**Hand-over: mine workshop visit**

The customer changes belly plates and cutting edges under dozers with chain blocks and bars, and people get hurt. They need a tracked lifting platform carrier. It drives the part under the machine, raises it to its bolts and turns it into line. It comes with a cradle for cutting edges and a balanced arm that holds a heavy wrench.

- **Load:** 800 kg, centred anywhere on a turning platform at least 600 mm across, which holds its angle in steps of 15° or finer.
- **Height:** platform face at most 400 mm when lowered. At least 700 mm of lift, within 30 s.
- **Size:** at most 1.9 m long and 700 kg, for their tail lift. It passes a 1 m gate with the tool arm off.
- **Travel:** loaded and lowered, at least 1.5 km/h, up a 10% ramp, and turning on the spot.
- **Duty:** twenty lifts and 1 km per charge. No exhaust and no trailing lead. Site chargers give 24 V, 10 A.
- **Cutting edge:** 918 x 335 x 42 mm, 96 kg.
- **Tool arm:** tools of 25 to 35 kg, at least 700 mm from its root at any height, over 350 mm of height. It stays where it is left on level ground.
- **Site:** firm ground, dust, mud, splashes and hot weld spatter, -10 to 45 °C.
- **Safety:** the operator stands clear. Emergency stop to ISO 13850. A failure in the lift's drive must not drop the load. Jammed under a machine, the lift must stall unharmed. With a flat battery it must still come down and be towed out.

We expect 60 a year. It is a middle-priced product: cost counts, but downtime counts more. We are a general machinery builder with cutting, folding, machining, welding and painting in house. Outside suppliers cast, forge, mould, extrude, heat-treat and plate, and drives, hydraulics and electrics come from the trade.

The designer's answer:

**1. What 800 kg asks of the machine**

I plan on a 600 kg machine, so 1.4 t or 13.7 kN loaded. A 10% ramp takes 1.37 kN. Rolling, at an assumed tenth of the weight, takes as much again, 2.7 kN in all. The lift also raises about 170 kg of deck, turntable, fittings and half the scissor: 970 kg or 9.5 kN.

**2. Under 400 mm, then up 700 mm**

A single-stage mast must be about as tall as its lift, so it can't get under the machine. A scissor folds flat. Two short pairs of arms would double the pivots and their play, and one long pair fits the length.

- The arms are 1,120 mm between pins and swing from 6.4° to 54°. The rise is 1,120 x (sin 54.1° - sin 6.4°) = 782 mm, from 362 to 1,144 mm at the platform face.
- Each side has a 20 mm inner arm between two 10 mm outer plates, all S355, 90 mm deep at the middle where bending peaks.
- The front ends are pinned and the rear ends roll. The lower runners push upward when the deck is high, so a keeper lies over them.

**3. Pushing from nearly flat**

A cylinder pushing a runner along the floor would need 9.5 kN / tan 6.4° = 85 kN. I slope two cylinders up to a beam near the top of the inner arms. There the deck rises 3.85 mm per millimetre of stroke at the bottom, so they need 9.5 x 3.85 = 37 kN together.

- Two 63 mm bores have 6,234 mm² and need 59 bar. The relief is set at 68 bar.
- The 8 l/min pump moves them at 21 mm/s, and 444 mm of stroke takes 21 s.
- Extended to 1,125 mm, the 35 mm rod buckles at about π²EI/L² = 120 kN, against 21 kN at the relief.
- With a centred load the lower pivots feel about 18 kN a side: 18,000 / (30 x 20) = 30 MPa on a dry composite bush. A load on the rim shifts most of this to one side, about 60 MPa, to be tested. A tie plate leads this pull into the side wall.

**4. Jammed under a belly plate**

The leverage falls to 1.26 at the top, where 68 bar would push with 34 kN. Above the first 140 mm of lift, a pressure switch therefore stops the pump at 46 bar: 28.7 / 1.26 = 23 kN. I estimate 200 MPa in the arms then, still to be tested. This protects the lift, but it is no load limiter at height.

A check valve holds the load, and each cylinder has a burst valve. A lowering knob and a hand pump reach through the rear cover. Under a dozer nobody can reach that knob from the front, where the towing eyes and the brakes' releases are, so a pull on the front works the lowering valve too. Its 4.5 mm cable has bends of 54 mm radius that add up to about 347°. At an assumed friction of 0.1 they raise the force by e^0.6 = 1.8 times, to be tested.

**5. Keeping the load inside the tracks**

The turntable is 680 mm across. A load centred on its rim lies 340 mm off the middle, and the tracks' centres lie at 349. Fore and aft it stays between y 650 and 1,330, inside the 135 to 1,430 between the track axles.

A plain thrust washer can't resist the rim load's 7.85 x 0.34 = 2.7 kN m. I use a crossed-roller ring in a seat machined after welding. Eight acetal pads lie 1 mm under the disc for off-centre loads. A sprung pin finds 36 holes, one every 10°.

**6. A track that spatter can't cut**

A rubber belt is quieter, but hot spatter and scrap edges damage it, and one cut ends the whole belt. I weld steel shoes to two 16A roller chains a side. Each track has 60 shoes, which makes 7,200 a year for both and pays for a forging die. The die gives the tread and the two ribs that guide the road rollers in one piece.

The idler moves 26 mm back on a jack screw, which takes up 52 mm of a 3,048 mm chain, or 1.7% of wear.

**7. Drives in half a body's width**

From the middle to the gearbox flange there is 219 mm. A motor with its brake is already 235 mm long, so an in-line unit doesn't fit. Right-angle 40:1 units let the motors point backward.

- **Speed:** 75 rpm x 18 teeth x 25.4 mm = 34 m/min, or 2.06 km/h.
- **Climbing:** 115 N m at 73.1 mm radius gives 1.57 kN a track, 3.1 kN together, against 2.7.
- **Turning on the spot:** at a friction of 0.6, 0.6 x 13.7 x 1.295 / 4 / 0.698 = 3.8 kN a track, or 280 N m. Rolling adds 50, so 330 of the 340 N m peak is used.
- **Holding:** an 8 N m brake through 40:1 holds 4.4 kN a track. It has a latching hand release for towing.
- **Shaft and bearings:** track pull goes into a separate housing and not into the gearbox. At the peak pull of 4.65 kN the outer bearing takes 4.65 x 114.5 / 38 = 14 kN. The 35 mm shaft of 42CrMo4 bends at 4,650 x 76.5 / 4,209 = 85 MPa.

**8. Holding a cutting edge**

The cradle leans back 28°, so the edge lies against its web and stands on two 19 mm pins. Each pin spans 84 mm and carries 470 N: 470 x 84 / 4 / 673 = 15 MPa. Six holes a side set the height. Four M12 bolts free the platform for other loads.

**9. A weightless wrench**

A counterweight would add at least the tool's own 35 kg at the same lever. Instead, each of two parallel-link stages has an extension spring on its diagonal, with a screw that sets it for 25 to 35 kg. I estimate the balance to be within 32 N and the drag at 40 N, both to be tested.

The links are 6061, because their own weight also loads the springs. At full reach each inner bracket bolt feels 345 x 948 / (2 x 135) = 1.2 kN from the tool.

**10. Current, stop and hoses**

Two 12 V, 60 Ah batteries sit low between the cylinders. Twenty lifts at 110 A for 21 s take 13 Ah, and 1 km against 1.37 kN of rolling drag takes 1,370 x 1,000 / (0.7 x 24 x 3,600) = 23 Ah at an assumed 70% efficiency.

A radio handset drives and lifts, so the operator can stand clear. The panel stop and the radio's stop relay are in series with the contactor, brake, pump and lowering-valve coils. Either one cuts them all. The board sits in a sealed box, and the floor has drains.

The pump's cables are clamped to the floor beside the battery box, and the lowering pull's cable on the box's other side. The platform is turned by hand, so the deck has no wiring. The two 3/8 inch hoses loop behind the battery box at 80 mm radius with the deck down. I estimate no less than 72 over the whole lift, against a least radius of 65.

**Making, at 60 a year**

- **Chassis, arms, deck, cradle:** laser-cut plate, partly folded, with sawn bar and tube, welded. Pin seats are reamed in line after welding, those of the chassis through clearance holes in its side walls.
- **Covers, battery box:** folded sheet with open corners.
- **Hubs, shafts, rollers, pins:** turned. Drive shafts, idler axles, lift pins, runners and road rollers are 42CrMo4.
- **Sprocket plates:** laser-cut 450 HB plate, faced to 14.6 mm and welded to hubs that are bored afterwards.
- **Tool arm:** milled, which needs no tooling at this number.
- **Guides, pads, nest:** milled acetal.
- **Bought:** gearmotors, cylinders, power pack, slewing ring, bearings, chains, springs, batteries, switchgear, radio.

**Assembly and service**

1. Weld, ream and paint the chassis; press in its bushes.
2. Fit bearing housings, gearmotors, sprockets, rollers, guides and idlers.
3. Wrap the tracks, close them with their master pins, fit the guards and set the tension.
4. Fit batteries and power pack, lay the cables and hoses and fill the tank. Lead the lowering pull's cable in through the nose plate and the pull's nut, clamp it and hook it to the valve, then fit the rear cover.
5. Roll in the scissor, pin it, fit the cylinders and connect their hoses.
6. Lower on the deck with its turntable and arm bracket, and pin it.
7. Fit shelf and panel and connect their cables; fasten the lowering pull in the nose plate; bleed; close the front cover.
8. Bolt on the cradle and pin the arm to its bracket; set the relief and the switch; test.

For work under the deck, two props stowed under the rails are pinned behind the lower runners of the raised scissor.

**Check against the brief**

- 800 kg anywhere on the platform: met for tipping on level ground; frame strength to be tested.
- Platform: met, 680 mm and 10° steps.
- Lowered height: met, 362 mm; the arm bracket's screw heads stand at 380.
- Lift: met, 782 mm; 21 s to be timed under load.
- Length: met, 1,664 mm from brow to lowering knob.
- Gate: met, 871 mm with the bracket left on.
- Mass: estimated at 530 kg, but the pieces add up nearer 605. Both are under 700; to be weighed.
- Speed: met, 2.06 km/h. Ramp: met with a centred load at the assumed rolling drag. With the load on the rim, one track needs 2.1 kN, which is over its rated 1.57 but under its peak, so the time it can climb is to be tested.
- Turning on the spot: 3% in hand with a centred load, to be tested; a friction above 0.62 calls for stronger gearmotors. Missed at this friction with the load on the rim beside a track: that track then carries 10.7 kN and needs (3.8 + 1.07) x 73.1 = 356 N m, 5% over the peak. There, and on rough ground, the driver must turn in arcs. More torque is no cure, as the other track carries only 3.0 kN and slips at 0.6 x 3.0 = 1.8 kN. To turn on the spot, the platform must first be turned until the load lies at the front, midway between the tracks, which then need 330 N m each as with a centred load. The miss stays open: the customer must be asked whether this detour will do, and hasn't answered yet.
- Duty: 36 of 60 Ah, but lead-acid batteries give less at 110 A and at -10 °C. What they then hold is to be worked out from their data and tested, and bigger ones fitted if it falls short. Room for those must then be found, as the box already fills the width between the cylinders. No exhaust and no trailing lead: met, on batteries. Charging from 24 V, 10 A: met, by a 20 A socket behind a 15 A fuse; 36 Ah take at least 3.6 h.
- Cutting edge: met, as its 42 mm go into the 84 mm between web and bracket, and its 96 kg bend the pins at 15 MPa.
- Tool arm: met, at least 791 mm of reach over 427 mm of height. Staying put on level ground is to be tested. On a ramp it will swing: 10% gives 345 x 0.1 x 0.85 = 29 N m against about 6 N m of hinge drag, so the tool comes out before driving. That can be forgotten, and the springs throw an emptied arm up with about 345 N, so pins must lock its upright hinges and both stages for driving and for changing tools. This locking is missed: the pins' places and the load on their holes are to be worked out, at 345 x 0.22 = 76 N m a stage.
- Temperature, dirt, splashes and weld spatter: to be tested.
- Operator stands clear: met for driving and lifting, by radio; missed for turning the platform, which is done by hand at the deck. A self-locking worm drive, run from the handset and cut by both stops, must replace the hand and the index pin; its torque and its room under the lowered deck are to be worked out, and it brings a cable and some weight up to the deck. Neither this drive nor the tool arm's lock pins are in the model below yet, and both must be before it is released.
- Emergency stop, failed lift drive, jam: provided for, to be tested. ISO 13850 also asks for at least performance level c of the stop circuit, which is to be calculated before release. The whole panel is painted yellow to give its stop button the background that ISO 13850 asks for, as a fuse and the toggle's guard leave no room for a disc that shows.
- Flat battery: coming down is met in the open, by the knob at the rear. Under a dozer only the front pull can be reached, so there it is to be tested, with the force that the pull takes. The machine must go in rear first, so that the pull, the brakes' releases and the towing eyes stay in reach and nobody has to crawl under the dozer. Towing, with the brakes released and two M8 eyes at the front, is to be tested.
- Price: not costed; it must be before release.
- Downtime: not worked out; the times to change a chain, a gearmotor or a hose are to be taken on the first machine.

Ground clearance is small: 32 mm under the floor, 26 under its screw heads and 12 under the track guards. That buys the low platform but needs firm, even ground, and the brief promises only firm. Whether the site is even enough is an open question to the customer. There are no track encoders, so the operator steers by sight.

design.py (build123d, millimetres) builds the pieces and their assembly, and ends with product, the parts list, where each made piece names the folder of its shop programs. Its other words: bodies: what moves as one, the first standing still; joins: how the copies of a body hold; joints: a tree, each at 0 in the pose drawn; stops: copies that meet at the end of a range; loops: pins that close a linkage; couples: gears, screws, belts and cables; rolls: how it runs on the floor; springs: their two ends; cables: drawn only; order: each copy with the way it comes from, and how far; show: about six seconds of the product at work; along: threaded on before the wire is fixed; carries: the load of its use; yearly: how many are made in a year; spec: the ratings, loads, sizes and flows of such a product; drives: what moves each axis; tools: tool points with their payload. Part 1 of 5:

FILE: design.py
"""Tracked lifting platform carrier, 800 kg, with cutting-edge cradle and spring-balanced tool arm.

x to the right, y from the control panel to the rear, z up. Right-hand copies come before left-hand ones.
"""

from math import acos, asin, atan2, cos, degrees, hypot, pi, radians, sin, sqrt, tan

from build123d import *


SIDES = (1, -1)
LEAD_IN, MOUTH = 0.8, 0.5
CUT_PLAY = 0.3  # round a spigot or pin in a laser-cut hole
CLEAR = {3: 3.4, 4: 4.5, 5: 5.5, 6: 6.6, 8: 9, 10: 11, 12: 13.5}
SUNK_HEAD = {6: 13.44, 8: 17.92}  # ISO 10642
PITCH = {3: 0.5, 4: 0.7, 5: 0.8, 6: 1, 8: 1.25, 10: 1.5, 12: 1.75}

# Chassis
BODY_W, LENGTH, WALL_T = 590, 1600, 6
WALL_OUT = BODY_W / 2
WALL_X = WALL_OUT - WALL_T
WALL_NOTCH_Z, WALL_STEP, WALL_TAIL = 222, (470, 246), (1330, 205)
FLOOR_Z, FLOOR_T, FLOOR_R, RAMP_Y = 32, 5, 10, 22
FLOOR_TOP = FLOOR_Z + FLOOR_T
BULKHEAD_T, BULKHEAD_R, BULKHEAD_LIP = 5, 10, 38
MOTOR_WINDOW = (360, 122)
CROSS_Y, CROSS_T, CROSS_TOP = 1335, BULKHEAD_T, 135
LOOM_D, LOOM_Z, LOOM_XS = 40, 205, (-110, -40, 60)  # lined cable holes in the bulkhead
PUMP_LOOM = (-100, 75)
LANE_X, LANE_PITCH, HEAVY, PAIR = -147, 10, 8.5, 4.5  # two heavy leads and four light ones lie on the floor
CLAMP, CLAMP_X, CLAMP_YS = (13.5, 20), -213, (600, 950)
REAR_Y = LENGTH - CROSS_T
REAMER_ROOM = 3  # round the reamer, in the side wall's holes on the lift's two axes

# Front cover and control panel
COVER_T, COVER_R, COVER_Z, COVER_L, COVER_SLOPE = 3, 6, 254, 300, 1
CHIN_Z, CHIN_ANGLE, CHIN_L = 81, 35, 62
COVER_GAP, COVER_HOLE = 0.5, 7
WINDOW = [(-245, 236, 3), (-245, 170, 8), (-199, 118, 8), (-175, 141, 8), (-107, 141, 8), (-87, 121, 8), (-5, 121, 3), (-5, 236, 3)]
SIGHT_SLOT, SIGHT_AT = (32, 77), (193, 143)
TICKS, TICK, TICK_KINK = [(6, 153), (6, 106)], (14, 3), (7, 135)  # the isolator's two positions; the lower one turns up toward the lever
FIX_Z, FRONT_SCREW_X, EYE_X = 102, 226, 158
TOP_SCREW_X, TOP_SCREW_Y = 118, 274
BROW = [(42, 219), (6, 252), (-256, 252), (-290, 214), (-290, 172)]
BROW_T, BROW_OUT, BROW_CORNER = 5, 42, 20
BROW_HOLE, BROW_HOLE_OUT, BROW_HOLE_ZS = 14, 24, (184, 209)
NOSE_BAR_T, NOSE_BAR_H, NOSE_T, NOSE_Z = 8, 28, 6, (80, 248)
NOSE_Y = COVER_T + NOSE_BAR_T
NOSE_OPENING = [(-228, 160, 6), (-80, 160, 6), (-80, 120, 6), (-22, 120, 6), (-22, 218, 6), (-32, 238, 6), (-228, 238, 6)]
PANEL_T, PANEL_X, PANEL_Z = 2, (-254, 4), (117, 246)
PANEL_Y = NOSE_Y - PANEL_T
PANEL_SCREWS = [(-14, 230), (-203, 130), (-94, 149), (-242, 230)]
BEACON_AT, GAUGE_AT, TOGGLE_AT, STOP_AT, ISOLATOR_AT = (-204, 194), (-134, 192), (-88, 190), (-54, 206), (-53, 151)
GAUGE_D, STOP_D, TOGGLE_D, BEACON_STUD, ISOLATOR_NECK, ISOLATOR_BOLTS = 52, 22, 12, 16, 26, 42
FUSES_AT, FUSE_CUT = [(-158, 229), (-101, 229), (-80, 229)], (16, 9)
RECEIVER_AT, RECEIVER_BOLTS = (193, 165), 64
SOCKET_AT = (-120, 80)  # charging socket in the rear plate
RELEASE_AT = (40, 150)  # lowering pull in the nose plate

# Electrics shelf
SHELF_Z, SHELF_T, SHELF_Y, SHELF_L, LEDGE = 167, 6, 178, 160, (20, 10)
SHELF_TOP = SHELF_Z + SHELF_T
SHELF_BOLTS = (2 * WALL_X - LEDGE[0], 120)
CONTROLLER_X, CONTROLLER_BOLTS = 140, (180, 110)
CONTACTOR_X, CONTACTOR_BOLTS = -20, 72
BOARD_AT, BOARD, BOARD_T, BOARD_BOLTS, BOARD_Z = (-170, -10), (140, 90), 1.6, (130, 80), 10
CASE, CASE_WALL, CASE_LID_T, CASE_BOLTS, CASE_SCREWS = (176, 120, 54), 4, 5, (190, 70), (162, 106)  # the board's sealed box
GLAND_D, GLAND_L, GLAND_Z = 12, 22, 38
PLUGS = {"supply": (-52, -35), "stop": (-31, -35), "beacon": (-10, -35), "receiver": (16, -35), "controller": (46, -35),
         **{name: (21 * k - 52.5, 35) for k, name in enumerate(("sensor", "pump", "valve", "left brake", "right brake", "contactor"))}}

# Tracks: twin ISO 606 16A chains, with a shoe on every outer link
TRACK_X, STRAND_X = 349, 33
CHAIN_PITCH, CHAIN_ROLLER, CHAIN_INSIDE, CHAIN_PLATE, CHAIN_H, CHAIN_FOOT = 25.4, 15.88, 15.75, 3.2, 21, 14
CHAIN_PIN, CHAIN_W, MASTER_LINK, E_CLIP = 7.94, 33.5, 4, (6, 12, 0.7)  # DIN 6799 6: groove, outside, thick
TEETH, RUN_PITCHES, SPROCKET_T, TOOTH_RELIEF = 18, 51, 14.6, (3.3, 12.5)  # ISO 606: a tooth's width, and the lead on each of its sides
LINKS = 2 * RUN_PITCHES + TEETH
PITCH_R = CHAIN_PITCH / 2 / sin(pi / TEETH)
SHOE_W, SHOE_L, SHOE_T, LUG_H, LUG, LUG_PITCH = 100, 48, 5, 2, (26, 7.5), 26
GUIDE_RIB, GUIDE_RIB_X = (42, 4.2, 7), 16.4  # on the shoe's back, between a road roller and the chain's plates
DRIVE_Y, AXLE_Z = 135, PITCH_R + CHAIN_FOOT + SHOE_T + LUG_H
WHEELBASE = RUN_PITCHES * CHAIN_PITCH
IDLER_Y = DRIVE_Y + WHEELBASE
GUARD_X, GUARD_T, GUARD_H = 2 * TRACK_X - WALL_OUT, 6, 164
MUD_WINDOW, SPANNER_WINDOW = (110, 40), (30, 90)
HUB_D, HUB_SEAT, HUB_W, KEY_ACCESS = 76, 70, 84, 14
HUB_X = TRACK_X - HUB_W / 2
ROLLER_D, ROLLER_W, ROLLER_YS = 90, 28, [330 + 225 * k for k in range(5)]
ROLLER_Z = SHOE_T + LUG_H + ROLLER_D / 2
STAY_YS, STAY_Z = [ROLLER_YS[0] + 55, ROLLER_YS[2], ROLLER_YS[4] - 110], 130
GUIDE_T, GUIDE_YS, GUIDE_Z = 20, (250, 1310), (106, 2 * AXLE_Z - SHOE_T - LUG_H - 0.2)
GUIDE_SLIDE = 2  # each way in its outer holes, as acetal grows more than the steel wall
STUBS = [(y, ROLLER_Z) for y in ROLLER_YS] + [(y, STAY_Z) for y in STAY_YS]
WHEEL_BEARING = (20, 47, 20.6)  # 3204-2RS
BORE_CLIP = (49.5, 1.85, 1.75)  # DIN 472 47: groove, its width, ring
COLLAR_D, SLEEVE_BORE, SPIGOT_D, BEARING_SHOULDER = 28, WHEEL_BEARING[0] + 0.2, 16, 41
STUB_COLLAR = TRACK_X - WHEEL_BEARING[2] / 2 - WALL_OUT
IDLER_COLLAR = STUB_COLLAR - WHEEL_BEARING[2] / 2
AXLE_L, AXLE_THREAD = GUARD_X - WALL_OUT - 0.5, 18
IDLER_SLOT = (-8, 26)
YOKE_T, YOKE_R, YOKE_H, YOKE_L, YOKE_EYE = 8, 12, 45, 98, 28.5  # flat bar
JACK, JACK_D, JACK_SCREW_L, JACK_Y = (GUARD_X - WALL_OUT, 20, 40), 12, 70, IDLER_Y - 134

# Track drive
DRIVE_BEARING = (35, 72, 23)  # 4207-2RS
SEAL = (50, 62, 7)
HOUSING_D, HOUSING_L, HOUSING_SPIGOT, HOUSING_PCD, HOUSING_BOLTS, PILOT_L = 110, 70, 72, 92, 6, 4
GEARBOX_X, END_PLAY = WALL_X - HOUSING_L, 0.3
SPACER_D, SPACER_L, SHAFT_COLLAR, SHAFT_END = 44, 15, 6, (30, 50)
BEARING_XS = (GEARBOX_X + PILOT_L, GEARBOX_X + PILOT_L + DRIVE_BEARING[2] + SPACER_L)
NOSE_X = BEARING_XS[1] + DRIVE_BEARING[2]
SHAFT_L, SHAFT_THREAD = HUB_X + HUB_W - 1.5 - BEARING_XS[0], 24
HUB_KEY, HUB_KEY_AT = (10, 8, 63, 5), TRACK_X - BEARING_XS[0]  # DIN 6885: wide, high, long, sunk
END_KEY, END_KEY_AT = (8, 7, 40, 4), -SHAFT_COLLAR - SHAFT_END[1] / 2
HUB_KEYWAY = DRIVE_BEARING[0] / 2 + 3.3
END_WASHER = (50, 5)
RATIO, MOTOR_OFFSET, MOTOR_D, MOTOR_FACE, MOTOR_L, BRAKE = 40, 124, 110, 60, 185, (103, 50)

# Scissor
ARM_L, ARM_END_R, ARM_WAIST = 1120, 32, 90
PIVOT_Y, PIVOT_Z, TOP_Z = 440, 170, 340
ARM_X, ARM_T, PLATE_T, ARM_GAP = 235, 20, 10, 1
PLATE_XS = (ARM_X - ARM_GAP - PLATE_T, ARM_X + ARM_T + ARM_GAP)
FORK_W = ARM_T + 2 * (ARM_GAP + PLATE_T)
DROP = 45  # down to the stop pads
ARM_ANGLE, LOW_ANGLE = (degrees(asin((TOP_Z - PIVOT_Z - drop) / ARM_L)) for drop in (0, DROP))
ROLL_Y = PIVOT_Y + ARM_L * cos(radians(ARM_ANGLE))
PIN_D, PIN_SPIGOT, PULLER = 30, (22, 7), (10, 16)
PIN_KEEPER_T, PIN_KEEPER_R, PIN_KEEPER_L = 5, (17, 9), 28
DECK_PIN_WAY, FOOT_PIN_WAY, ROD_PIN_WAY = 135, -125, 150  # where the keepers point on their lugs
PIN_CLIP = (28.6, 1.6, 1.5)  # DIN 471 30: groove, its width, ring
BUSH_D = 34
LUG_TIE_L, LUG_TIE_Z = 160, 108
BLOCK, BLOCK_FROM_END = 50, 160
TIE_D, TIE_WALL = 50, 5
BEAM, BEAM_WALL, BEAM_AT = 60, 5, 100
ROD_PIN, ROD_LUG_R = (170, -10), 28  # along and across the inner arm
RUNNER_D, SHIM_T, RUNNER_COLLAR, RUNNER_PLAY = 50, 1, (36, 8), 0.2
RUNNER_X = ARM_X + ARM_T + RUNNER_COLLAR[1] + RUNNER_PLAY
RAIL, KEEPER, RAIL_Y = (30, 20), (20, 8), 1050
RAIL_TOP, KEEPER_Z = PIVOT_Z - RUNNER_D / 2, PIVOT_Z + RUNNER_D / 2 + 1
RAIL_UNDER = RAIL_TOP - RAIL[1]
PAD_Y, PAD = 950, (20, 40, 80)  # under the solid part of the deck beam, near the middle of the load
PROP, PROP_PLAY, PROP_REACH, PROP_HOLE_STEP = (30, 515, 20), 0.5, 463, 20
PROP_PIN_D, PROP_PIN_GRIP, PROP_PIN_AT = 12, 100, (WALL_X - PROP_PLAY - PROP[2] / 2, LENGTH - 13)
SENSOR_AT, SENSOR_TAB, SENSOR_Z, SENSOR_GAP = (ARM_X + ARM_T / 2, 1542), (30, 70, 6), 90, 2

# Lift cylinders, 63 bore by 450
RAM_X, RAM_BASE = 180, (1262, 78)
BORE, ROD_D, TUBE_D, STROKE, CLOSED, EYE_D, EYE_W, NECK = 63, 35, 75, 450, 675, 60, 35, 34
RAM_LUG_XS = (RAM_X - EYE_W / 2 - ARM_GAP - PLATE_T, RAM_X + EYE_W / 2 + ARM_GAP)
RAM_GRIP = EYE_W + 2 * (ARM_GAP + PLATE_T)
PORT_AT, PORT_H, PORT_OUT, FERRULE_L = 66, 62, 22, 42  # the elbow points along the barrel
FOOT_BEAM, FOOT_BEAM_X = (40, 60), 140
RELIEF_BAR, SWITCH_BAR = 68, 46

# Power pack and rear cover
PACK_Y, PACK_BOLTS, PACK_PORT, PACK_DRAIN_X = 1470, 82, (20, 148), 260
HOOD_W, HOOD_TOP, HOOD_HEM, HOOD_SCREW_Z, HOOD_SCREW_X, HOSE_GATE = 456, 196, 110, 122, 100, (120, 170)
VALVE_X, VALVE_Z, KNOB, PUMP_LEVER, HAND_GATE = 23, 156, (24, 16), (14, 200), (110, 176)  # the lowering knob on the left, the hand pump on the right

# Battery box
BOX_W, BOX_Y, BOX_TOP, BOX_T, BOX_R = 274, (552, 1000), 233, 1.5, 1.5
BOX_LIP, BOX_END_H, LID_SKIRT, LID_END, LID_SEAM = 15, 150, 20, 52, 633
LID_SCREW_X, LID_SCREW_YS = BOX_W / 2 - 10, (575, 672, 975)
LID_RELIEF, LID_RELIEF_PITCH, LID_RELIEFS = (16, 40), 95, 3  # slots in the front bend: length, and degrees of the bend
VENT_D, VENT_PITCH, VENTS, VENT_Y = 4, 12, 19, 652
TRAY_TOP = FLOOR_TOP + BOX_T
BATTERY, BATTERY_YS, POST = (242, 175, 175), (704, 879), (95, 62)  # EN 50342 size LB2
STRAP, STRAP_YS, NEST = (30, 5), (603, 980), (264, 396, 8)
BATTERY_BAY, MAT_T, STRAP_ROD = (BATTERY[0], BATTERY_YS[1] - BATTERY_YS[0] + BATTERY[1]), 2, 198
BATTERY_TOP = TRAY_TOP + MAT_T + BATTERY[2]
FUSE_AT, FUSE_BOLTS = (-56, 578), 96
GROMMET_D, GROMMET_XS, GROMMET_Z = 30, (-28, 40), 130

# Deck
DECK_W, DECK_Y, DECK_L, DECK_T, DECK_TOP = 674, 990, 1220, 8, 388
DECK_UNDER = DECK_TOP - DECK_T
DECK_HOLE, DECK_HOLES = 32, (610, 1060)
FRAME_W, FRAME_H, SKIRT_T, SKIRT_YS, SKIRT_NOTCH = 560, 80, 8, (395, 1588), (192, 210, 19)
BEAM_X = FRAME_W / 2 - PLATE_T
RIB_Y, RIB_H, RIB_LOW, RIB_X = 842, 70, 30, 140
GUSSET_W, GUSSET_Y = 36, 767
TOP_RAIL_W, SLOT_YS = 18, (1092, 1556)

# Turntable
DISC_D, DISC_T, DISC_TOP, TURNED = 680, 10, 407, -10
DISC_UNDER = DISC_TOP - DISC_T
SLEW, SLEW_RACE, SLEW_PCDS, SLEW_BOLTS = (115, 240, 28), 178, (139, 217), 12
TABLE_HUB_D, TABLE_SPIGOT, TABLE_BORE, SPIGOT_L, DECK_BORE = 160, 60, 40, 6, 184
SEAT_D, SEAT_T, SEAT_RECESS, SEAT_HOLE = 270, 15, 3, 6
SLEW_Z = DECK_UNDER - SEAT_T + SEAT_RECESS
FELT = (236, 264)
LOCK_R, LOCK_HOLES, LOCK_PIN, LOCK_TRAVEL, LOCK_DEPTH, LOCK_BOSS = 308, 36, 10, 8, 5.5, (36, 12, 24)
SLIDE_PAD, SLIDE_PCD, SLIDE_PADS, SLIDE_SINK = (50, 8), 524, 8, 0.5

# Cradle. A slanted place is given up the slope and out from it.
LEAN = 28
CRADLE_BASE, CRADLE_T, CRADLE_BOLTS = (620, 316), 6, (586, 280)
BASE_WINDOW, BASE_WINDOW_Y = (200, 100), -20
HORN_X, HORN_T, CHEEK_X, CHEEK_T = 257, 12, 141, 8
WEB_W, WEB_T, WEB_OUT, WEB_UP = 550, 8, 10, (7, 280)
BRACKET_X, BRACKET_T, BRACKET_OUT, BRACKET_UP = (127, 275), 6, 100, (14, 111)
SETTING_D = 20
SETTINGS = [(166 + 32 * k, 36 + 10.5 * k + 27 * row) for k in range(3) for row in range(2)]
REST_PIN, FLAG, FLAG_T = (19, -10, 152), (60, 34), 6
EDGE, EDGE_BEVEL, EDGE_HOLES, EDGE_X, EDGE_LEAN = (918, 335, 42), 46, (164, 187, 36, 60), -18, 17  # the load: its foot lies on the pins and its back on the web
EDGE_MITRE, EDGE_HOLES_X = 36, -4

# Tool arm
POST_AT, BLOCK_T, KNUCKLE_W = (-439, 1420, 349), 36, 30
PIVOT_U, PIVOT_RISE, BOSS_R, EAR = 68, 80, 16, (-14, 2, 83)
FORK_Z, FORK_ROOT = (18.5, 66.5), 17
KNUCKLE_GAP = 0.2
KNUCKLE_H = FORK_Z[1] - FORK_Z[0] - 2 * KNUCKLE_GAP
SIGHT_U, SIGHT_ZS, SIGHT_W = 73, (22, 58), 8  # the slot that shows the spring's setting
LINK_L, LINK_W, LINK_WALL, LINK_R, LINK_BACK, LINK_ANGLE = 220, 48, 5.5, 15, 30, 29
LINK_WINDOW = [(44, 22, 3), (108, -1, 4), (174, 22, 3)]
TIE_PIN = (28, 5)
ARM_PIN_D, PIN_THREAD, ARM_BUSH, CAP = 12, 12, (12, 14, 10), (22, 3)
DRAG_RING, DRAG_WASHER_T, DRAG_SPRING_T, DRAG_SPRING_H = (12.2, 23), 0.5, 1, 1.2  # a disc spring, 1.6 free, presses fibre washers with 1,100 N
DRAG_SEAT, DRAG_SINKS = DRAG_RING[1] + 0.5, (DRAG_WASHER_T - KNUCKLE_GAP, DRAG_WASHER_T + DRAG_SPRING_H - KNUCKLE_GAP)  # in a knuckle's underside and top
ADJUSTER_U, ADJUSTER_D, ADJUSTER_L, SLIDER_BORE, BORE_TOP, SLOT_W = 36, 10, 110, 24, 76, 16
SLIDER_H, TONGUE, SLIT_W, ANCHOR_U, ANCHOR_D = 28, (24, 14), 6, 15, 8
SLIDER_ZS = (43, 39.5)  # the inner and the outer stage, set for a 35 kg tool; 9 lower for 25 kg
SPRING_D, SPRING_WIRE, SPRING_COILS, COIL_AT, TANG, EYE_WALL = 35, 5.6, 19, (58, 188), (8, 5), 3
ELBOW_L, TOOL_L, TOOL_RING, CATCH_U = 64, 70, (60, 40), 48
HEADINGS = (180, 90, 43)  # first stage, elbow link, second stage
FOOT_U, FOOT_W, FOOT_BOLTS = (108, 254), 80, (112, 46)  # the inner nuts stand inboard of the outer arm's path
STAGE_REACH = 2 * PIVOT_U + LINK_L * cos(radians(LINK_ANGLE))
STAGE_RISE = LINK_L * sin(radians(LINK_ANGLE))
SWING = 180 - degrees(atan2(BLOCK_T / 2, FORK_ROOT) + asin(KNUCKLE_W / 2 / hypot(BLOCK_T / 2, FORK_ROOT)))

HANDSET, HANDSET_AT, HANDSET_TURN, HANDSET_KNOB = (204, 70, 38), (131, 532), -9, (70, -18)


# ---------------------------------------------------------------- sketches and places

def outline(corners):
    """A face through corners (x, y) or (x, y, radius)."""
    with BuildSketch() as face:
        Polygon(*[c[:2] for c in corners])
        for x, y, radius in (c for c in corners if len(c) > 2):
            fillet(face.vertices().sort_by_distance((x, y, 0))[0], radius)
    return face.sketch


def folded(line, t, r):
    """The section of a sheet of thickness t that lies to the left of line, bent to the inside radius r."""
    ways = [(Vector(b) - Vector(a)).normalized() for a, b in zip(line, line[1:])]
    near, far = [], []
    for point, a, b in zip(line, ways[:1] + ways, ways + ways[-1:]):
        across = Vector(point) + Vector(-a.Y - b.Y, a.X + b.X) * (t / (1 + a.dot(b)))
        turn = a.cross(b).Z
        radii = [(), ()] if abs(turn) < 1e-6 else [(r + t,), (r,)] if turn > 0 else [(r,), (r + t,)]
        near.append((*point, *radii[0]))
        far.append((across.X, across.Y, *radii[1]))
    return outline(near + far[::-1])


def lug_outline(corners, centre, r):
    """A face through corners, anticlockwise, that closes round an eye of radius r."""
    def touch(point, hand):
        way = Vector(point) - Vector(centre)
        return Vector(centre) + way.normalized().rotate(Axis.Z, hand * degrees(acos(r / way.length))) * r

    with BuildSketch() as face:
        with BuildLine():
            edge = Polyline(touch(corners[0], -1), *corners, touch(corners[-1], 1))
            TangentArc(edge @ 1, edge @ 0, tangent=edge % 1)
        make_face()
    return face.sketch


def turned(corners):
    """The half section of a round piece, from (diameter, z) or (diameter, z, chamfer)."""
    with BuildSketch(Plane.XZ) as face:
        Polygon(*[(c[0] / 2, c[1]) for c in corners])
        for d, z, size in (c for c in corners if len(c) > 2):
            chamfer(face.vertices().sort_by_distance((d / 2, z, 0))[0], size)
    return face.sketch


def tapped(d, z, depth, way):
    """The corners of a blind tapped hole that enters a turned end at z, from its point to its mouth."""
    core, floor = round(d - PITCH[d] + 0.001, 1), z + way * (depth + 3 * PITCH[d])
    return [(0, floor + way * core / 2 / tan(radians(70))), (core, floor), (core, z + way * depth), (d, z + way * depth), (d, z)]


def mouths(builder, d, axis, ends=(0, -1)):
    """The rims where the holes of that diameter open, for their lead-in."""
    rims = builder.edges().filter_by(GeomType.CIRCLE).filter_by(lambda rim: abs(2 * rim.radius - d) < 0.01 and rim.is_closed).group_by(axis)
    return [rim for end in ends for rim in rims[end]]


def grid(size, centre=(0, 0)):
    return [(centre[0] + a * size[0] / 2, centre[1] + b * size[1] / 2) for a in SIDES for b in SIDES]


def ring(diameter, count, start=0):
    return [(diameter / 2 * cos(radians(start) + 2 * pi * k / count), diameter / 2 * sin(radians(start) + 2 * pi * k / count)) for k in range(count)]


def mirrored(corners):
    """The right half of an outline and its image."""
    return corners + [(-c[0], *c[1:]) for c in corners[::-1]]


def slant(up, out):
    """A place on the cradle, as (y, z)."""
    return up * sin(radians(LEAN)) - out * cos(radians(LEAN)), up * cos(radians(LEAN)) + out * sin(radians(LEAN))


def cover_top(y):
    return COVER_Z + y * tan(radians(COVER_SLOPE))


def chin(y, inside=0):
    """Height of the sloping chin, or of a face that lies so far inside it."""
    return CHIN_Z - y * tan(radians(CHIN_ANGLE)) + inside / cos(radians(CHIN_ANGLE))


def chin_foot(inside):
    return (chin(0, inside) - FLOOR_Z) / tan(radians(CHIN_ANGLE))


def keeper_screw(pin, angle):
    """Where the screw sits that holds the keeper of the pin at that place."""
    return pin[0] + PIN_KEEPER_L * cos(radians(angle)), pin[1] + PIN_KEEPER_L * sin(radians(angle))


def rod_pin(angle):
    """Where the rod eyes lie, as (y, z), with the scissor arms at that angle."""
    at = Vector(ROD_PIN).rotate(Axis.Z, -angle)
    return PIVOT_Y + at.X, PIVOT_Z + ARM_L * sin(radians(angle)) + at.Y


def ram_length(angle):
    return (Vector(rod_pin(angle)) - Vector(RAM_BASE)).length


def chain_links():
    """The middle and heading of each link about the drive axle; even ones are outer links."""
    half = [Vector(k * CHAIN_PITCH, PITCH_R) for k in range(RUN_PITCHES)]
    half += [Vector(WHEELBASE, 0) + Vector(0, PITCH_R).rotate(Axis.Z, -360 * k / TEETH) for k in range(TEETH // 2)]
    pins = half + [Vector(WHEELBASE, 0) - p for p in half]
    return [((a + b) / 2, degrees(atan2(b.Y - a.Y, b.X - a.X))) for a, b in zip(pins, pins[1:] + pins[:1])]


def upright(side, x, t, y=0, z=0):
    """For a plate drawn in y and z that stands from x to x + t on that side."""
    return Plane((x if side > 0 else -x - t, y, z), (0, 1, 0), (1, 0, 0)).location


def outward(side, x, y, z):
    return Plane((side * x, y, z), (0, 1, 0), (side, 0, 0)).location


def inward(side, x, y, z):
    return Plane((side * x, y, z), (0, 1, 0), (-side, 0, 0)).location


def forward(y, x=0, z=0):
    """For a piece drawn in x and z that rises from y toward the front."""
    return Plane((x, y, z), (1, 0, 0), (0, -1, 0)).location


def rearward(y, x=0, z=0):
    return Plane((x, y, z), (-1, 0, 0), (0, 1, 0)).location


def downward(x, y, z):
    return Location((x, y, z), (180, 0, 0))


UP = (Align.CENTER, Align.CENTER, Align.MIN)
DOWN = (Align.CENTER, Align.CENTER, Align.MAX)
# ---------------------------------------------------------------- chassis

FLOOR_TAPS = [(0, y) for y in STRAP_YS] + [(FUSE_AT[0] + s * FUSE_BOLTS / 2, FUSE_AT[1]) for s in SIDES]
CLAMP_TAPS = [(-s * CLAMP_X, y) for s in SIDES for y in CLAMP_YS]
PACK_HOLES = [(0, PACK_Y + s * PACK_BOLTS / 2) for s in SIDES]
DRAINS = grid((420, 600), (0, 820)) + [(s * PACK_DRAIN_X, PACK_Y) for s in SIDES]


def make_floor():
    inside = COVER_T + 1
    with BuildPart() as floor:
        with BuildSketch(Plane.YZ):
            add(folded([(RAMP_Y, chin(RAMP_Y, inside)), (chin_foot(inside), FLOOR_Z), (REAR_Y, FLOOR_Z)], FLOOR_T, FLOOR_R))
        extrude(amount=WALL_X, both=True)
        with Locations(*FLOOR_TAPS, *CLAMP_TAPS):
            Hole(6 / 2)
        with Locations(*PACK_HOLES):
            Hole(CLEAR[10] / 2)
        with Locations(*DRAINS):
            Hole(10)
    return floor.part


def axle_holes(stub_d):
    """The holes that a side wall and its track guard have in line."""
    with BuildSketch() as holes:
        with Locations(*STUBS):
            Circle(stub_d / 2)
        with Locations((IDLER_Y + sum(IDLER_SLOT) / 2, AXLE_Z)):
            SlotCenterToCenter(IDLER_SLOT[1] - IDLER_SLOT[0], CLEAR[10])
    return holes.sketch


def make_side_wall():
    inside = COVER_T + COVER_GAP
    with BuildPart() as wall:
        with BuildSketch():
            add(outline([(inside, chin(inside, inside), COVER_R), (chin_foot(inside), FLOOR_Z, 15), (LENGTH, FLOOR_Z, 3), (LENGTH, WALL_TAIL[1], 3), WALL_TAIL,
                         (*WALL_STEP, 4), (WALL_STEP[0], WALL_NOTCH_Z, 6), (COVER_L + 30, WALL_NOTCH_Z, 10), (COVER_L + 4, cover_top(COVER_L) - inside, 3), (inside, COVER_Z - inside, COVER_R)]))
            add(axle_holes(SPIGOT_D + CUT_PLAY), mode=Mode.SUBTRACT)
            with Locations((DRIVE_Y, AXLE_Z)):
                Circle((HOUSING_SPIGOT + CUT_PLAY) / 2, mode=Mode.SUBTRACT)
                with PolarLocations(HOUSING_PCD / 2, HOUSING_BOLTS):
                    Circle(CLEAR[8] / 2, mode=Mode.SUBTRACT)
            for at, bore in (((PIVOT_Y, PIVOT_Z), BUSH_D), (RAM_BASE, PIN_D)):
                with Locations(at):
                    Circle(bore / 2 + REAMER_ROOM, mode=Mode.SUBTRACT)
        extrude(amount=WALL_T)
    return wall.part


def make_nose_plate():
    with BuildPart() as plate:
        with BuildSketch():
            add(outline(mirrored([(WALL_X, NOSE_Z[0]), (WALL_X, NOSE_Z[1])])))
            add(outline(NOSE_OPENING), mode=Mode.SUBTRACT)
            with Locations((SIGHT_AT[0], SIGHT_AT[1] + 14)):
                RectangleRounded(SIGHT_SLOT[0] + 10, SIGHT_SLOT[1], 5, mode=Mode.SUBTRACT)
            with Locations(*[(RECEIVER_AT[0] + s * RECEIVER_BOLTS / 2, RECEIVER_AT[1]) for s in SIDES]):
                Circle(CLEAR[5] / 2, mode=Mode.SUBTRACT)
            with Locations(*[(s * x, FIX_Z) for s in SIDES for x in (FRONT_SCREW_X, EYE_X)]):
                Circle(CLEAR[10] / 2, mode=Mode.SUBTRACT)  # room for the screws' tips
            with Locations(RELEASE_AT):
                Circle((STOP_D + CUT_PLAY) / 2, mode=Mode.SUBTRACT)
        extrude(amount=NOSE_T)
        with Locations(*PANEL_SCREWS):
            Hole(4 / 2)
    return plate.part


def make_nose_bar():
    with BuildPart() as bar:
        Box(2 * FRONT_SCREW_X + 40, NOSE_BAR_H, NOSE_BAR_T, align=UP)
        with GridLocations(2 * FRONT_SCREW_X, 0, 2, 1):
            Hole(6 / 2)
        with GridLocations(2 * EYE_X, 0, 2, 1):
            Hole(8 / 2)
    return bar.part


def cover_screw_place(side, below=0):
    return Location((side * TOP_SCREW_X, TOP_SCREW_Y, cover_top(TOP_SCREW_Y)), (COVER_SLOPE, 0, 0)) * Pos(0, 0, -below)


def make_bulkhead():
    lip = COVER_L - BULKHEAD_LIP
    with BuildPart() as bulkhead:
        with BuildSketch(Plane.YZ):
            add(folded([(COVER_L, FLOOR_TOP), (COVER_L, cover_top(COVER_L) - COVER_T), (lip, cover_top(lip) - COVER_T)], BULKHEAD_T, BULKHEAD_R))
        extrude(amount=WALL_X, both=True)
        with BuildSketch(Plane.XZ.offset(-COVER_L)):
            with Locations((0, FLOOR_TOP)):
                RectangleRounded(MOTOR_WINDOW[0], 2 * MOTOR_WINDOW[1], 20)
            with Locations(*[(x, LOOM_Z) for x in LOOM_XS]):
                Circle(LOOM_D / 2)
        extrude(amount=BULKHEAD_T, mode=Mode.SUBTRACT)
        with Locations(*[cover_screw_place(s) for s in SIDES]):
            Hole(6 / 2, 20)
    return bulkhead.part


def cross_plate(hole, hole_d):
    notch_x, notch_z = WALL_X - PROP[0] - 2 * PROP_PLAY, RAIL_UNDER - PROP[2] - PROP_PLAY  # the service props are stowed here
    with BuildPart() as plate:
        with BuildSketch():
            add(outline(mirrored([(WALL_X, FLOOR_TOP), (WALL_X, notch_z), (notch_x, notch_z), (notch_x, RAIL_UNDER), (ARM_X + 5, RAIL_UNDER, 4), (ARM_X - 15, CROSS_TOP, 4)])))
            with Locations(hole):
                Circle(hole_d / 2, mode=Mode.SUBTRACT)
        extrude(amount=CROSS_T)
        with Locations(*[(s * HOOD_SCREW_X, HOOD_SCREW_Z) for s in SIDES]):
            Hole(6 / 2)
    return plate.part


def make_cross_member():
    return cross_plate(PUMP_LOOM, LOOM_D)


def make_rear_plate():
    return cross_plate(SOCKET_AT, STOP_D + CUT_PLAY)


def make_pivot_lug():
    with BuildPart() as lug:
        with BuildSketch():
            add(lug_outline([(COVER_L, 130), (COVER_L, FLOOR_TOP), (PIVOT_Y + 50, FLOOR_TOP)], (PIVOT_Y, PIVOT_Z), ARM_END_R))
            with Locations((PIVOT_Y - 55, 76)):
                Circle(22, mode=Mode.SUBTRACT)
        extrude(amount=ARM_T)
        with Locations((PIVOT_Y, PIVOT_Z, ARM_T)):
            CounterSinkHole(BUSH_D / 2, BUSH_D / 2 + LEAD_IN, counter_sink_angle=90)
    return lug.part


def make_lug_tie():  # leads the scissor's pull, 18 kN a side when lowered, from the pivot lug into the side wall
    with BuildPart() as tie:
        Box(WALL_X - ARM_X - ARM_T, LUG_TIE_L, PLATE_T, align=UP)
    return tie.part


def make_foot_beam():  # leads a cylinder's thrust, and its moment about the floor, into the side wall
    with BuildPart() as beam:
        with BuildSketch():
            RectangleRounded(*FOOT_BEAM, 1.5 * BEAM_WALL)
            RectangleRounded(*[size - 2 * BEAM_WALL for size in FOOT_BEAM], BEAM_WALL / 2, mode=Mode.SUBTRACT)
        extrude(amount=WALL_X - FOOT_BEAM_X)
    return beam.part


def pin_lug(corners, pin, r, keeper_way):
    """One cheek of a fork, reamed for its pin and tapped for the keeper's screw."""
    with BuildPart() as lug:
        with BuildSketch():
            add(lug_outline(corners, pin, r))
            with Locations(pin):
                Circle(PIN_D / 2, mode=Mode.SUBTRACT)
        extrude(amount=PLATE_T)
        chamfer(mouths(lug, PIN_D, Axis.Z), MOUTH)
        with Locations(keeper_screw(pin, keeper_way)):
            Hole(6 / 2)
    return lug.part


def make_cylinder_lug():
    heel = CROSS_Y - FOOT_BEAM[0]
    return pin_lug([(RAM_BASE[0] - NECK, FLOOR_TOP), (heel, FLOOR_TOP), (heel, FLOOR_TOP + FOOT_BEAM[1])], RAM_BASE, EYE_D / 2, FOOT_PIN_WAY)


PROP_PIN_HOLE = PROP_PIN_D + 0.1


def rail_bar(section):
    """It lies against the side wall, with the prop's pin at the origin."""
    with BuildPart() as bar:
        with Locations((WALL_X - PROP_PIN_AT[0], LENGTH - PROP_PIN_AT[1])):
            Box(section[0], LENGTH - RAIL_Y, section[1], align=(Align.MAX, Align.MAX, Align.CENTER))
        Hole(PROP_PIN_HOLE / 2)
    return bar.part


def make_lower_rail():
    return rail_bar(RAIL)


def make_rail_keeper():  # the lower runner bears up against it once the deck is high
    return rail_bar(KEEPER)


def make_stop_pad():
    with BuildPart() as pad:
        Box(*PAD, align=DOWN)
    return pad.part


def make_shelf_ledge():
    with BuildPart() as ledge:
        Box(LEDGE[0], SHELF_L, LEDGE[1], align=DOWN)
        with GridLocations(0, SHELF_BOLTS[1], 1, 2):
            Hole(6 / 2)
    return ledge.part


def make_sensor_tab():
    with BuildPart() as tab:
        with Locations((0, REAR_Y - SENSOR_AT[1] - SENSOR_TAB[1] / 2)):
            Box(*SENSOR_TAB, align=UP)
        Hole((12 + CUT_PLAY) / 2)
    return tab.part


# ---------------------------------------------------------------- covers, panel and battery box

def make_front_cover():
    with BuildPart() as cover:
        with BuildSketch(Plane.YZ):
            add(folded([(COVER_L, cover_top(COVER_L)), (0, COVER_Z), (0, CHIN_Z), (CHIN_L, chin(CHIN_L))], COVER_T, COVER_R))
        extrude(amount=WALL_OUT, both=True)
        with BuildSketch(Plane.XZ):
            add(outline(WINDOW))
            with Locations(SIGHT_AT):
                RectangleRounded(*SIGHT_SLOT, 5)
            with Locations(RELEASE_AT):
                Circle(KNOB[0] / 2 + 2)  # the cover slides on over the lowering pull
            with Locations(*TICKS):
                SlotOverall(*TICK)
            with Locations(Location((TICKS[1][0] - (TICK[0] - TICK[1]) / 2, TICKS[1][1]), TICK_KINK[1]) * Pos(TICK_KINK[0] / 2, 0)):
                SlotCenterToCenter(TICK_KINK[0], TICK[1])
            with Locations(*[(s * FRONT_SCREW_X, FIX_Z) for s in SIDES]):
                Circle(COVER_HOLE / 2)
            with Locations(*[(s * EYE_X, FIX_Z) for s in SIDES]):
                Circle(CLEAR[8] / 2)
        extrude(amount=-COVER_T, mode=Mode.SUBTRACT)
        with Locations(*[cover_screw_place(s) for s in SIDES]):
            Hole(CLEAR[6] / 2, 2 * COVER_T)
    return cover.part


def brow_strip():
    with BuildPart() as brow:
        with BuildSketch():
            add(folded(BROW, BROW_T, 1.5 * BROW_T))
        extrude(amount=BROW_OUT)
        ends = brow.faces().filter_by(lambda f: abs(f.area - BROW_T * BROW_OUT) < 0.01)
        fillet([end.edges().sort_by(Axis.Z)[-1] for end in ends], BROW_CORNER)
    return brow.part


BROW_HOLES = [(BROW[-1][0], z, BROW_HOLE_OUT) for z in BROW_HOLE_ZS]


def make_brow():
    with BuildPart() as brow:
        add(brow_strip())
        with Locations(*[Location(at, (0, -90, 0)) for at in BROW_HOLES]):
            Hole(BROW_HOLE / 2, 3 * BROW_T)
    return brow.part


def make_control_panel():
    with BuildPart() as panel:
        with BuildSketch():
            add(outline([(x, z, 4) for x, z in ((PANEL_X[0], PANEL_Z[0]), (PANEL_X[1], PANEL_Z[0]), (PANEL_X[1], PANEL_Z[1]), (PANEL_X[0], PANEL_Z[1]))]))
            for at, d in ((BEACON_AT, BEACON_STUD), (GAUGE_AT, GAUGE_D), (TOGGLE_AT, TOGGLE_D), (STOP_AT, STOP_D), (ISOLATOR_AT, ISOLATOR_NECK)):
                with Locations(at):
                    Circle((d + CUT_PLAY) / 2, mode=Mode.SUBTRACT)
            with Locations(*PANEL_SCREWS, *[(ISOLATOR_AT[0], ISOLATOR_AT[1] + s * ISOLATOR_BOLTS / 2) for s in SIDES]):
                Circle(CLEAR[4] / 2, mode=Mode.SUBTRACT)
            with Locations(*FUSES_AT):
                Rectangle(*FUSE_CUT, mode=Mode.SUBTRACT)
        extrude(amount=PANEL_T)
    return panel.part


CONTROLLER_HOLES = grid(CONTROLLER_BOLTS, (CONTROLLER_X, 0))
CONTACTOR_HOLES = [(CONTACTOR_X, s * CONTACTOR_BOLTS / 2) for s in SIDES]
SWITCHGEAR_HOLES = CONTROLLER_HOLES + CONTACTOR_HOLES + grid(CASE_BOLTS, BOARD_AT)


def make_shelf():
    with BuildPart() as shelf:
        with BuildSketch():
            RectangleRounded(2 * WALL_X - 2, SHELF_L, 4)
        extrude(amount=SHELF_T)
        with Locations(*grid(SHELF_BOLTS)):
            Hole(CLEAR[6] / 2)
        with Locations(*SWITCHGEAR_HOLES):
            Hole(5 / 2)
    return shelf.part


def make_interface_board():
    with BuildPart() as board:
        with BuildSketch():
            Rectangle(*BOARD)
            with Locations(*grid(BOARD_BOLTS)):
                Circle(3.2 / 2, mode=Mode.SUBTRACT)
        extrude(amount=BOARD_T)
    return board.part


def make_rear_cover():
    front, rear = CROSS_Y - COVER_T, LENGTH + COVER_T
    with BuildPart() as cover:
        with BuildSketch(Plane.YZ):
            add(folded([(rear, HOOD_HEM), (rear, HOOD_TOP), (front, HOOD_TOP), (front, HOOD_HEM)], COVER_T, COVER_R))
        extrude(amount=HOOD_W / 2, both=True)
        for y, (width, top) in ((CROSS_Y, HOSE_GATE), (rear, HAND_GATE)):
            with BuildSketch(Plane.XZ.offset(-y)):
                with Locations((0, HOOD_HEM)):
                    RectangleRounded(width, 2 * (top - HOOD_HEM), 12)
            extrude(amount=COVER_T, mode=Mode.SUBTRACT)
        with Locations(*[forward(y, s * HOOD_SCREW_X, HOOD_SCREW_Z) for s in SIDES for y in (front, LENGTH)]):
            Hole(COVER_HOLE / 2, COVER_T)
    return cover.part


PROP_HOLE, PROP_EDGE = PROP_PIN_D + 0.5, PROP[2] / 2


def make_service_prop():
    """Stowed flat under a lower rail, with its pin at the origin. For work under the deck both props are drawn out from behind the machine,
    pushed on edge along the rails up to the runners of the fully raised scissor, and pinned through their other hole."""
    with BuildPart() as prop:
        with Locations((PROP_EDGE, -PROP_REACH - PROP_HOLE_STEP)):
            Box(*PROP, align=(Align.MAX, Align.MIN, Align.CENTER))
        Hole(PROP_HOLE / 2)
        with Locations(Location((0, -PROP_HOLE_STEP, 0), (0, 90, 0))):
            Hole(PROP_HOLE / 2)
    return prop.part


def make_loom_clamp():
    tip, step, foot = (LANE_X - CLAMP_X - LANE_PITCH * lanes for lanes in (-0.6, 1.6, 5.6))
    with BuildPart() as clamp:
        with BuildSketch():
            add(outline([(-foot, 0), (foot, 0), (foot, PAIR), (step, PAIR), (step, HEAVY), (tip, HEAVY), (tip, CLAMP[0], 2), (-foot, CLAMP[0], 2)]))
        extrude(amount=CLAMP[1] / 2, both=True)
        with Locations(Plane.XZ):
            Hole(CLEAR[6] / 2)
    return clamp.part


def make_battery_tray():
    x, top, bend = BOX_W / 2, BOX_TOP - BOX_T, BOX_T + BOX_R
    with BuildPart() as tray:
        with BuildSketch(Plane.XZ.offset(-BOX_Y[0] - bend - BOX_T)):
            add(folded(mirrored([(x, FLOOR_TOP), (x, top), (x - BOX_LIP, top)])[3:] + [(x, FLOOR_TOP), (x, top), (x - BOX_LIP, top)], BOX_T, BOX_R))
        extrude(amount=BOX_Y[0] - BOX_Y[1] + 2 * (bend + BOX_T))
        with BuildSketch(Plane.YZ):
            add(folded([(BOX_Y[0], FLOOR_TOP + BOX_END_H), (BOX_Y[0], FLOOR_TOP), (BOX_Y[1], FLOOR_TOP), (BOX_Y[1], FLOOR_TOP + BOX_END_H)], BOX_T, BOX_R))
        extrude(amount=x - bend, both=True)
        with Locations(*[(*at, FLOOR_TOP) for at in FLOOR_TAPS]):
            Hole(CLEAR[6] / 2, 2 * BOX_T)
        with Locations(*[(s * LID_SCREW_X, y, top) for s in SIDES for y in LID_SCREW_YS]):
            Hole(3.2 / 2, 2 * BOX_T)
        with Locations(*[forward(BOX_Y[0], gx, GROMMET_Z) for gx in GROMMET_XS]):
            Hole(GROMMET_D / 2, 2 * BOX_T)
    return tray.part


def lid(length, screws, vents=()):
    """A lid with skirts on both sides and at its end at y = 0; its top lies at z = 0."""
    x, bend = BOX_W / 2 + COVER_GAP + BOX_T, BOX_T + BOX_R
    with BuildPart() as cover:
        with BuildSketch(Plane.XZ.offset(-bend)):
            add(folded(mirrored([(x, -LID_SKIRT), (x, 0)]), BOX_T, BOX_R))
        extrude(amount=bend - length)
        with BuildSketch(Plane.YZ):
            add(folded([(length, 0), (0, 0), (0, -LID_END)], BOX_T, BOX_R))
        extrude(amount=x - bend - COVER_GAP, both=True)
        with Locations(*[(s * LID_SCREW_X, y) for s in SIDES for y in screws]):
            Hole(CLEAR[4] / 2)
        for y in vents:
            with Locations((0, y)):
                with GridLocations(VENT_PITCH, 0, VENTS, 1):
                    Hole(VENT_D / 2)
    return cover.part


LID_YS = (BOX_Y[0] - BOX_T - COVER_GAP, BOX_Y[1] + BOX_T + COVER_GAP)


LID_RELIEF_XS = [LID_RELIEF_PITCH * (k - (LID_RELIEFS - 1) / 2) for k in range(LID_RELIEFS)]


def plain_fuse_lid():
    return lid(LID_SEAM - LID_YS[0], [LID_SCREW_YS[0] - LID_YS[0]])


def make_fuse_lid():
    bend = BOX_T + BOX_R
    with BuildPart() as cover:
        add(plain_fuse_lid())
        with BuildSketch(*[Plane.YZ.offset(x) for x in LID_RELIEF_XS]):
            with Locations((bend, -bend)):
                Polygon((0, 0), *[Vector(2 * bend, 0).rotate(Axis.Z, 135 + s * LID_RELIEF[1] / 2) for s in SIDES], align=None)
        extrude(amount=LID_RELIEF[0] / 2, both=True, mode=Mode.SUBTRACT)
    return cover.part


def make_battery_lid():
    return lid(LID_YS[1] - LID_SEAM - 1, [LID_YS[1] - y for y in LID_SCREW_YS[1:]], [LID_YS[1] - VENT_Y])


def make_battery_nest():
    with BuildPart() as nest:
        with BuildSketch():
            RectangleRounded(NEST[0], NEST[1], 6)
            RectangleRounded(BATTERY_BAY[0] + CUT_PLAY, BATTERY_BAY[1] + CUT_PLAY, 4, mode=Mode.SUBTRACT)
            with GridLocations(0, STRAP_YS[1] - STRAP_YS[0], 1, 2):
                Circle(CLEAR[6] / 2, mode=Mode.SUBTRACT)
        extrude(amount=NEST[2])
    return nest.part


def make_battery_mat():
    with BuildPart() as mat:
        with BuildSketch():
            RectangleRounded(*BATTERY_BAY, 6)
        extrude(amount=MAT_T)
    return mat.part


def make_battery_strap():
    with BuildPart() as strap:
        with BuildSketch():
            RectangleRounded(STRAP[0], STRAP_YS[1] - STRAP_YS[0] + 24, 4)
            with GridLocations(0, STRAP_YS[1] - STRAP_YS[0], 1, 2):
                Circle(CLEAR[6] / 2, mode=Mode.SUBTRACT)
        extrude(amount=STRAP[1])
    return strap.part


# ---------------------------------------------------------------- tracks

def make_track_shoe():
    # Tread plate isn't stocked, so the raised pattern is struck in a die, with draft
    with BuildPart() as shoe:
        with BuildSketch():
            RectangleRounded(SHOE_W, SHOE_L, 3)
        extrude(amount=SHOE_T, taper=6)
        with BuildSketch(mode=Mode.PRIVATE) as lens:
            with BuildLine():
                for s in SIDES:
                    ThreePointArc((s * LUG[0] / 2, 0), (0, s * LUG[1] / 2), (-s * LUG[0] / 2, 0))
            make_face()
            fillet(lens.vertices(), 1.4)
        with BuildSketch(Plane.XY.offset(SHOE_T)):
            with Locations(*[Location((i * LUG_PITCH / 2, j * LUG_PITCH / 2), 45 if j else -45) for j in (-1, 0, 1) for i in range(-3, 4) if (i + j) % 2 == 0]):
                add(lens.sketch)
        extrude(amount=LUG_H, taper=25)
        with BuildSketch(Plane.XY.reverse()):
            with GridLocations(2 * GUIDE_RIB_X, 0, 2, 1):
                SlotOverall(*GUIDE_RIB[:2], rotation=90)
        extrude(amount=GUIDE_RIB[2], taper=5)
    return shoe.part


TIP_D = 2 * PITCH_R + 0.8 * CHAIN_ROLLER

def sprocket_outline():
    """A 14 mm bar through the slots clocks the two plates of a hub while they are welded on."""
    seat, flank = 0.51 * CHAIN_ROLLER, 0.12 * CHAIN_ROLLER * (TEETH + 2)
    way = Vector(-1, 0).rotate(Axis.Z, 45 / TEETH - 70)
    end = Vector(PITCH_R, 0) + way * seat
    tip = end + way.rotate(Axis.Z, -90 + degrees(asin(6 / flank))) * 12
    with BuildSketch() as gap:
        with BuildLine():
            ThreePointArc(end, (PITCH_R - seat, 0), (end.X, -end.Y))
            for s in SIDES:
                RadiusArc((end.X, s * end.Y), (tip.X, s * tip.Y), -s * flank)
            Line(tip, (tip.X, -tip.Y))
        make_face()
    with BuildSketch() as plate:
        Circle(TIP_D / 2)
        with PolarLocations(0, TEETH, start_angle=90):
            add(gap.sketch, mode=Mode.SUBTRACT)
        Circle((HUB_SEAT + CUT_PLAY) / 2, mode=Mode.SUBTRACT)
        with PolarLocations((HOUSING_PCD - KEY_ACCESS) / 2, HOUSING_BOLTS):
            SlotCenterToCenter(KEY_ACCESS, KEY_ACCESS, mode=Mode.SUBTRACT)  # the gearbox's screws come out through these, with the track left on
    return plate.sketch


def tooth_lead(beyond):
    """How far a tooth's side has fallen away at so much beyond its tip."""
    return TOOTH_RELIEF[0] * (1 + beyond / TOOTH_RELIEF[1])


def make_sprocket_plate():
    land, rim, lead = TIP_D - 2 * TOOTH_RELIEF[1], TIP_D + 2, tooth_lead(1)
    with BuildPart() as plate:
        extrude(sprocket_outline(), amount=SPROCKET_T, dir=(0, 0, 1))
        revolve(turned([(0, 0), (land, 0), (rim, lead), (rim, SPROCKET_T - lead), (land, SPROCKET_T), (0, SPROCKET_T)]), Axis.Z, mode=Mode.INTERSECT)
    return plate.part


def hub_outside():
    """From the inboard plate's seat to the outboard end."""
    step = HUB_W / 2 - STRAND_X + SPROCKET_T / 2
    return [(HUB_SEAT, 0, LEAD_IN), (HUB_SEAT, step), (HUB_D, step), (HUB_D, HUB_W - step), (HUB_SEAT, HUB_W - step), (HUB_SEAT, HUB_W, LEAD_IN)]


BEARING_SEAT = WHEEL_BEARING[1] - 0.02  # N7


def bearing_bore(width, bearings):
    """A bore with a shoulder and a circlip groove, from the outboard end inward."""
    d, near, far = BEARING_SEAT, (width + bearings * WHEEL_BEARING[2]) / 2, (width - bearings * WHEEL_BEARING[2]) / 2
    groove = [(d, near + BORE_CLIP[1]), (BORE_CLIP[0], near + BORE_CLIP[1]), (BORE_CLIP[0], near), (d, near)]
    return [(d, width, LEAD_IN), *groove, (d, far), (BEARING_SHOULDER, far), (BEARING_SHOULDER, 0)]


def make_drive_hub():
    bore, nose = DRIVE_BEARING[0], NOSE_X - HUB_X
    with BuildPart() as hub:
        revolve(turned([(bore, nose, LEAD_IN), (SEAL[0], nose, 2), (SEAL[0], 0), *hub_outside(), (bore, HUB_W, LEAD_IN)]), Axis.Z)
        Box(HUB_KEYWAY, HUB_KEY[0], 3 * HUB_W, align=(Align.MIN, Align.CENTER, Align.CENTER), mode=Mode.SUBTRACT)
    return hub.part


def make_idler_hub():
    with BuildPart() as hub:
        revolve(turned(hub_outside() + bearing_bore(HUB_W, 2)), Axis.Z)
    return hub.part


def make_road_roller():
    with BuildPart() as roller:
        revolve(turned([(ROLLER_D, 0, 2), (ROLLER_D, ROLLER_W, 2), *bearing_bore(ROLLER_W, 1)]), Axis.Z)
    return roller.part


def axle_journal(collar):
    """From the collar to the tapped outer end; the bearings slide on."""
    d = WHEEL_BEARING[0] - 0.01
    return [(COLLAR_D, 0), (COLLAR_D, collar), (d, collar), (d, AXLE_L, LEAD_IN), *tapped(10, AXLE_L, AXLE_THREAD, -1)[::-1]]


def make_stub_axle():
    with BuildPart() as axle:
        revolve(turned([(0, 1 - WALL_T), (SPIGOT_D, 1 - WALL_T, LEAD_IN), (SPIGOT_D, 0), *axle_journal(STUB_COLLAR)]), Axis.Z)
    return axle.part


def make_idler_axle():
    with BuildPart() as axle:
        revolve(turned(tapped(10, 0, AXLE_THREAD, 1) + axle_journal(IDLER_COLLAR)), Axis.Z)
    return axle.part


def sleeve(bore, outside, length):
    with BuildPart() as tube:
        revolve(turned([(bore, 0), (outside, 0, 0.5), (outside, length, 0.5), (bore, length, 0.5)]), Axis.Z)
    return tube.part


def make_axle_sleeve():
    return sleeve(SLEEVE_BORE, COLLAR_D, STUB_COLLAR)


def make_idler_sleeve():
    return sleeve(SLEEVE_BORE, COLLAR_D, IDLER_COLLAR)


def make_outer_spacer():  # with it the outer rings slide home as one stack
    return sleeve(SEAL[1], DRIVE_BEARING[1] - 0.05, SPACER_L - 0.05)


def make_bearing_spacer():
    return sleeve(DRIVE_BEARING[0] + 0.2, SPACER_D, SPACER_L)


JACK_CORE, JACK_CORE_L = 10 - PITCH[10], AXLE_THREAD + 3 * PITCH[10]


def make_jack_block():  # stands between side wall and guard; the nut that tensions the track bears on it
    with BuildPart() as block:
        Box(*JACK)
        with Locations(forward(0)):
            Hole(CLEAR[JACK_D] / 2)
        with Locations(outward(1, JACK[0] / 2, 0, 0)):
            CounterBoreHole(JACK_CORE / 2, 10 / 2, AXLE_THREAD, JACK_CORE_L)
        with Locations(inward(1, JACK[0] / 2 - JACK_CORE_L, 0, 0)):
            Cone(JACK_CORE / 2, 0, JACK_CORE / 2 / tan(radians(59)), align=UP, mode=Mode.SUBTRACT)
    return block.part


def make_idler_yoke():  # pushes both ends of the idler's axle, which lies along x
    x, end = JACK[0] / 2 - COVER_GAP, YOKE_H / 2
    with BuildPart() as yoke:
        with BuildSketch():
            add(folded([(-x, end), (-x, -YOKE_L), (x, -YOKE_L), (x, end)], YOKE_T, YOKE_R))
        extrude(amount=YOKE_H / 2, both=True)
        with Locations(outward(1, 0, 0, 0)):
            Hole(YOKE_EYE / 2)
        with Locations(forward(-YOKE_L)):
            Hole(JACK_D / 2, YOKE_T)
    return yoke.part


def make_track_guard():
    with BuildPart() as guard:
        with BuildSketch():
            with Locations((DRIVE_Y + WHEELBASE / 2, AXLE_Z)):
                SlotCenterToCenter(WHEELBASE, GUARD_H)
            add(axle_holes(CLEAR[10]), mode=Mode.SUBTRACT)
            with Locations((DRIVE_Y, AXLE_Z)):
                Circle(END_WASHER[0] / 2 - 5, mode=Mode.SUBTRACT)
            with Locations(*[((a + b) / 2, ROLLER_Z + 15) for a, b in zip(ROLLER_YS, ROLLER_YS[1:])]):
                SlotOverall(*MUD_WINDOW, mode=Mode.SUBTRACT)
            with Locations((JACK_Y, AXLE_Z)):
                Circle(CLEAR[10] / 2, mode=Mode.SUBTRACT)
                with Locations((JACK[1] / 2 + SPANNER_WINDOW[0] / 2 + 2, 0)):
                    RectangleRounded(*SPANNER_WINDOW, 4, mode=Mode.SUBTRACT)  # an open spanner swings 55 degrees on the jack's nuts
        extrude(amount=GUARD_T)
    return guard.part


def make_top_guide():
    (front, rear), (low, top) = GUIDE_YS, GUIDE_Z
    with BuildPart() as guide:
        with BuildSketch():
            add(outline([(front, top - 35, 8), (front + 100, low, 30), (rear - 150, low, 30), (rear, top - 35, 8), (rear, top - 12, 8), (rear - 60, top, 60), (front + 60, top, 60), (front, top - 12, 8)]))
            with Locations((STAY_YS[1], STAY_Z)):
                Circle((WHEEL_BEARING[0] + CUT_PLAY) / 2, mode=Mode.SUBTRACT)
            with Locations(*[(y, STAY_Z) for y in STAY_YS[::2]]):
                SlotCenterToCenter(2 * GUIDE_SLIDE, WHEEL_BEARING[0] + CUT_PLAY, mode=Mode.SUBTRACT)
        extrude(amount=GUIDE_T)
    return guide.part


def make_bearing_housing():
    end, seat, bore = HOUSING_L + WALL_T, NOSE_X - GEARBOX_X, DRIVE_BEARING[1] + 0.02  # H7: the outer rings slide in
    with BuildPart() as housing:
        revolve(turned([(bore, 0, LEAD_IN), (HOUSING_D, 0, LEAD_IN), (HOUSING_D, HOUSING_L, LEAD_IN), (HOUSING_SPIGOT, HOUSING_L), (HOUSING_SPIGOT, end, LEAD_IN),
                        (SEAL[1], end, LEAD_IN), (SEAL[1], seat), (bore, seat)]), Axis.Z)
        with PolarLocations(HOUSING_PCD / 2, HOUSING_BOLTS):
            Hole(CLEAR[8] / 2)
    return housing.part


def key_plane(diameter, key, at):
    """The floor of a keyway on the +x side of a shaft."""
    return Plane((diameter / 2 - key[3], 0, at), (0, 0, 1), (1, 0, 0))
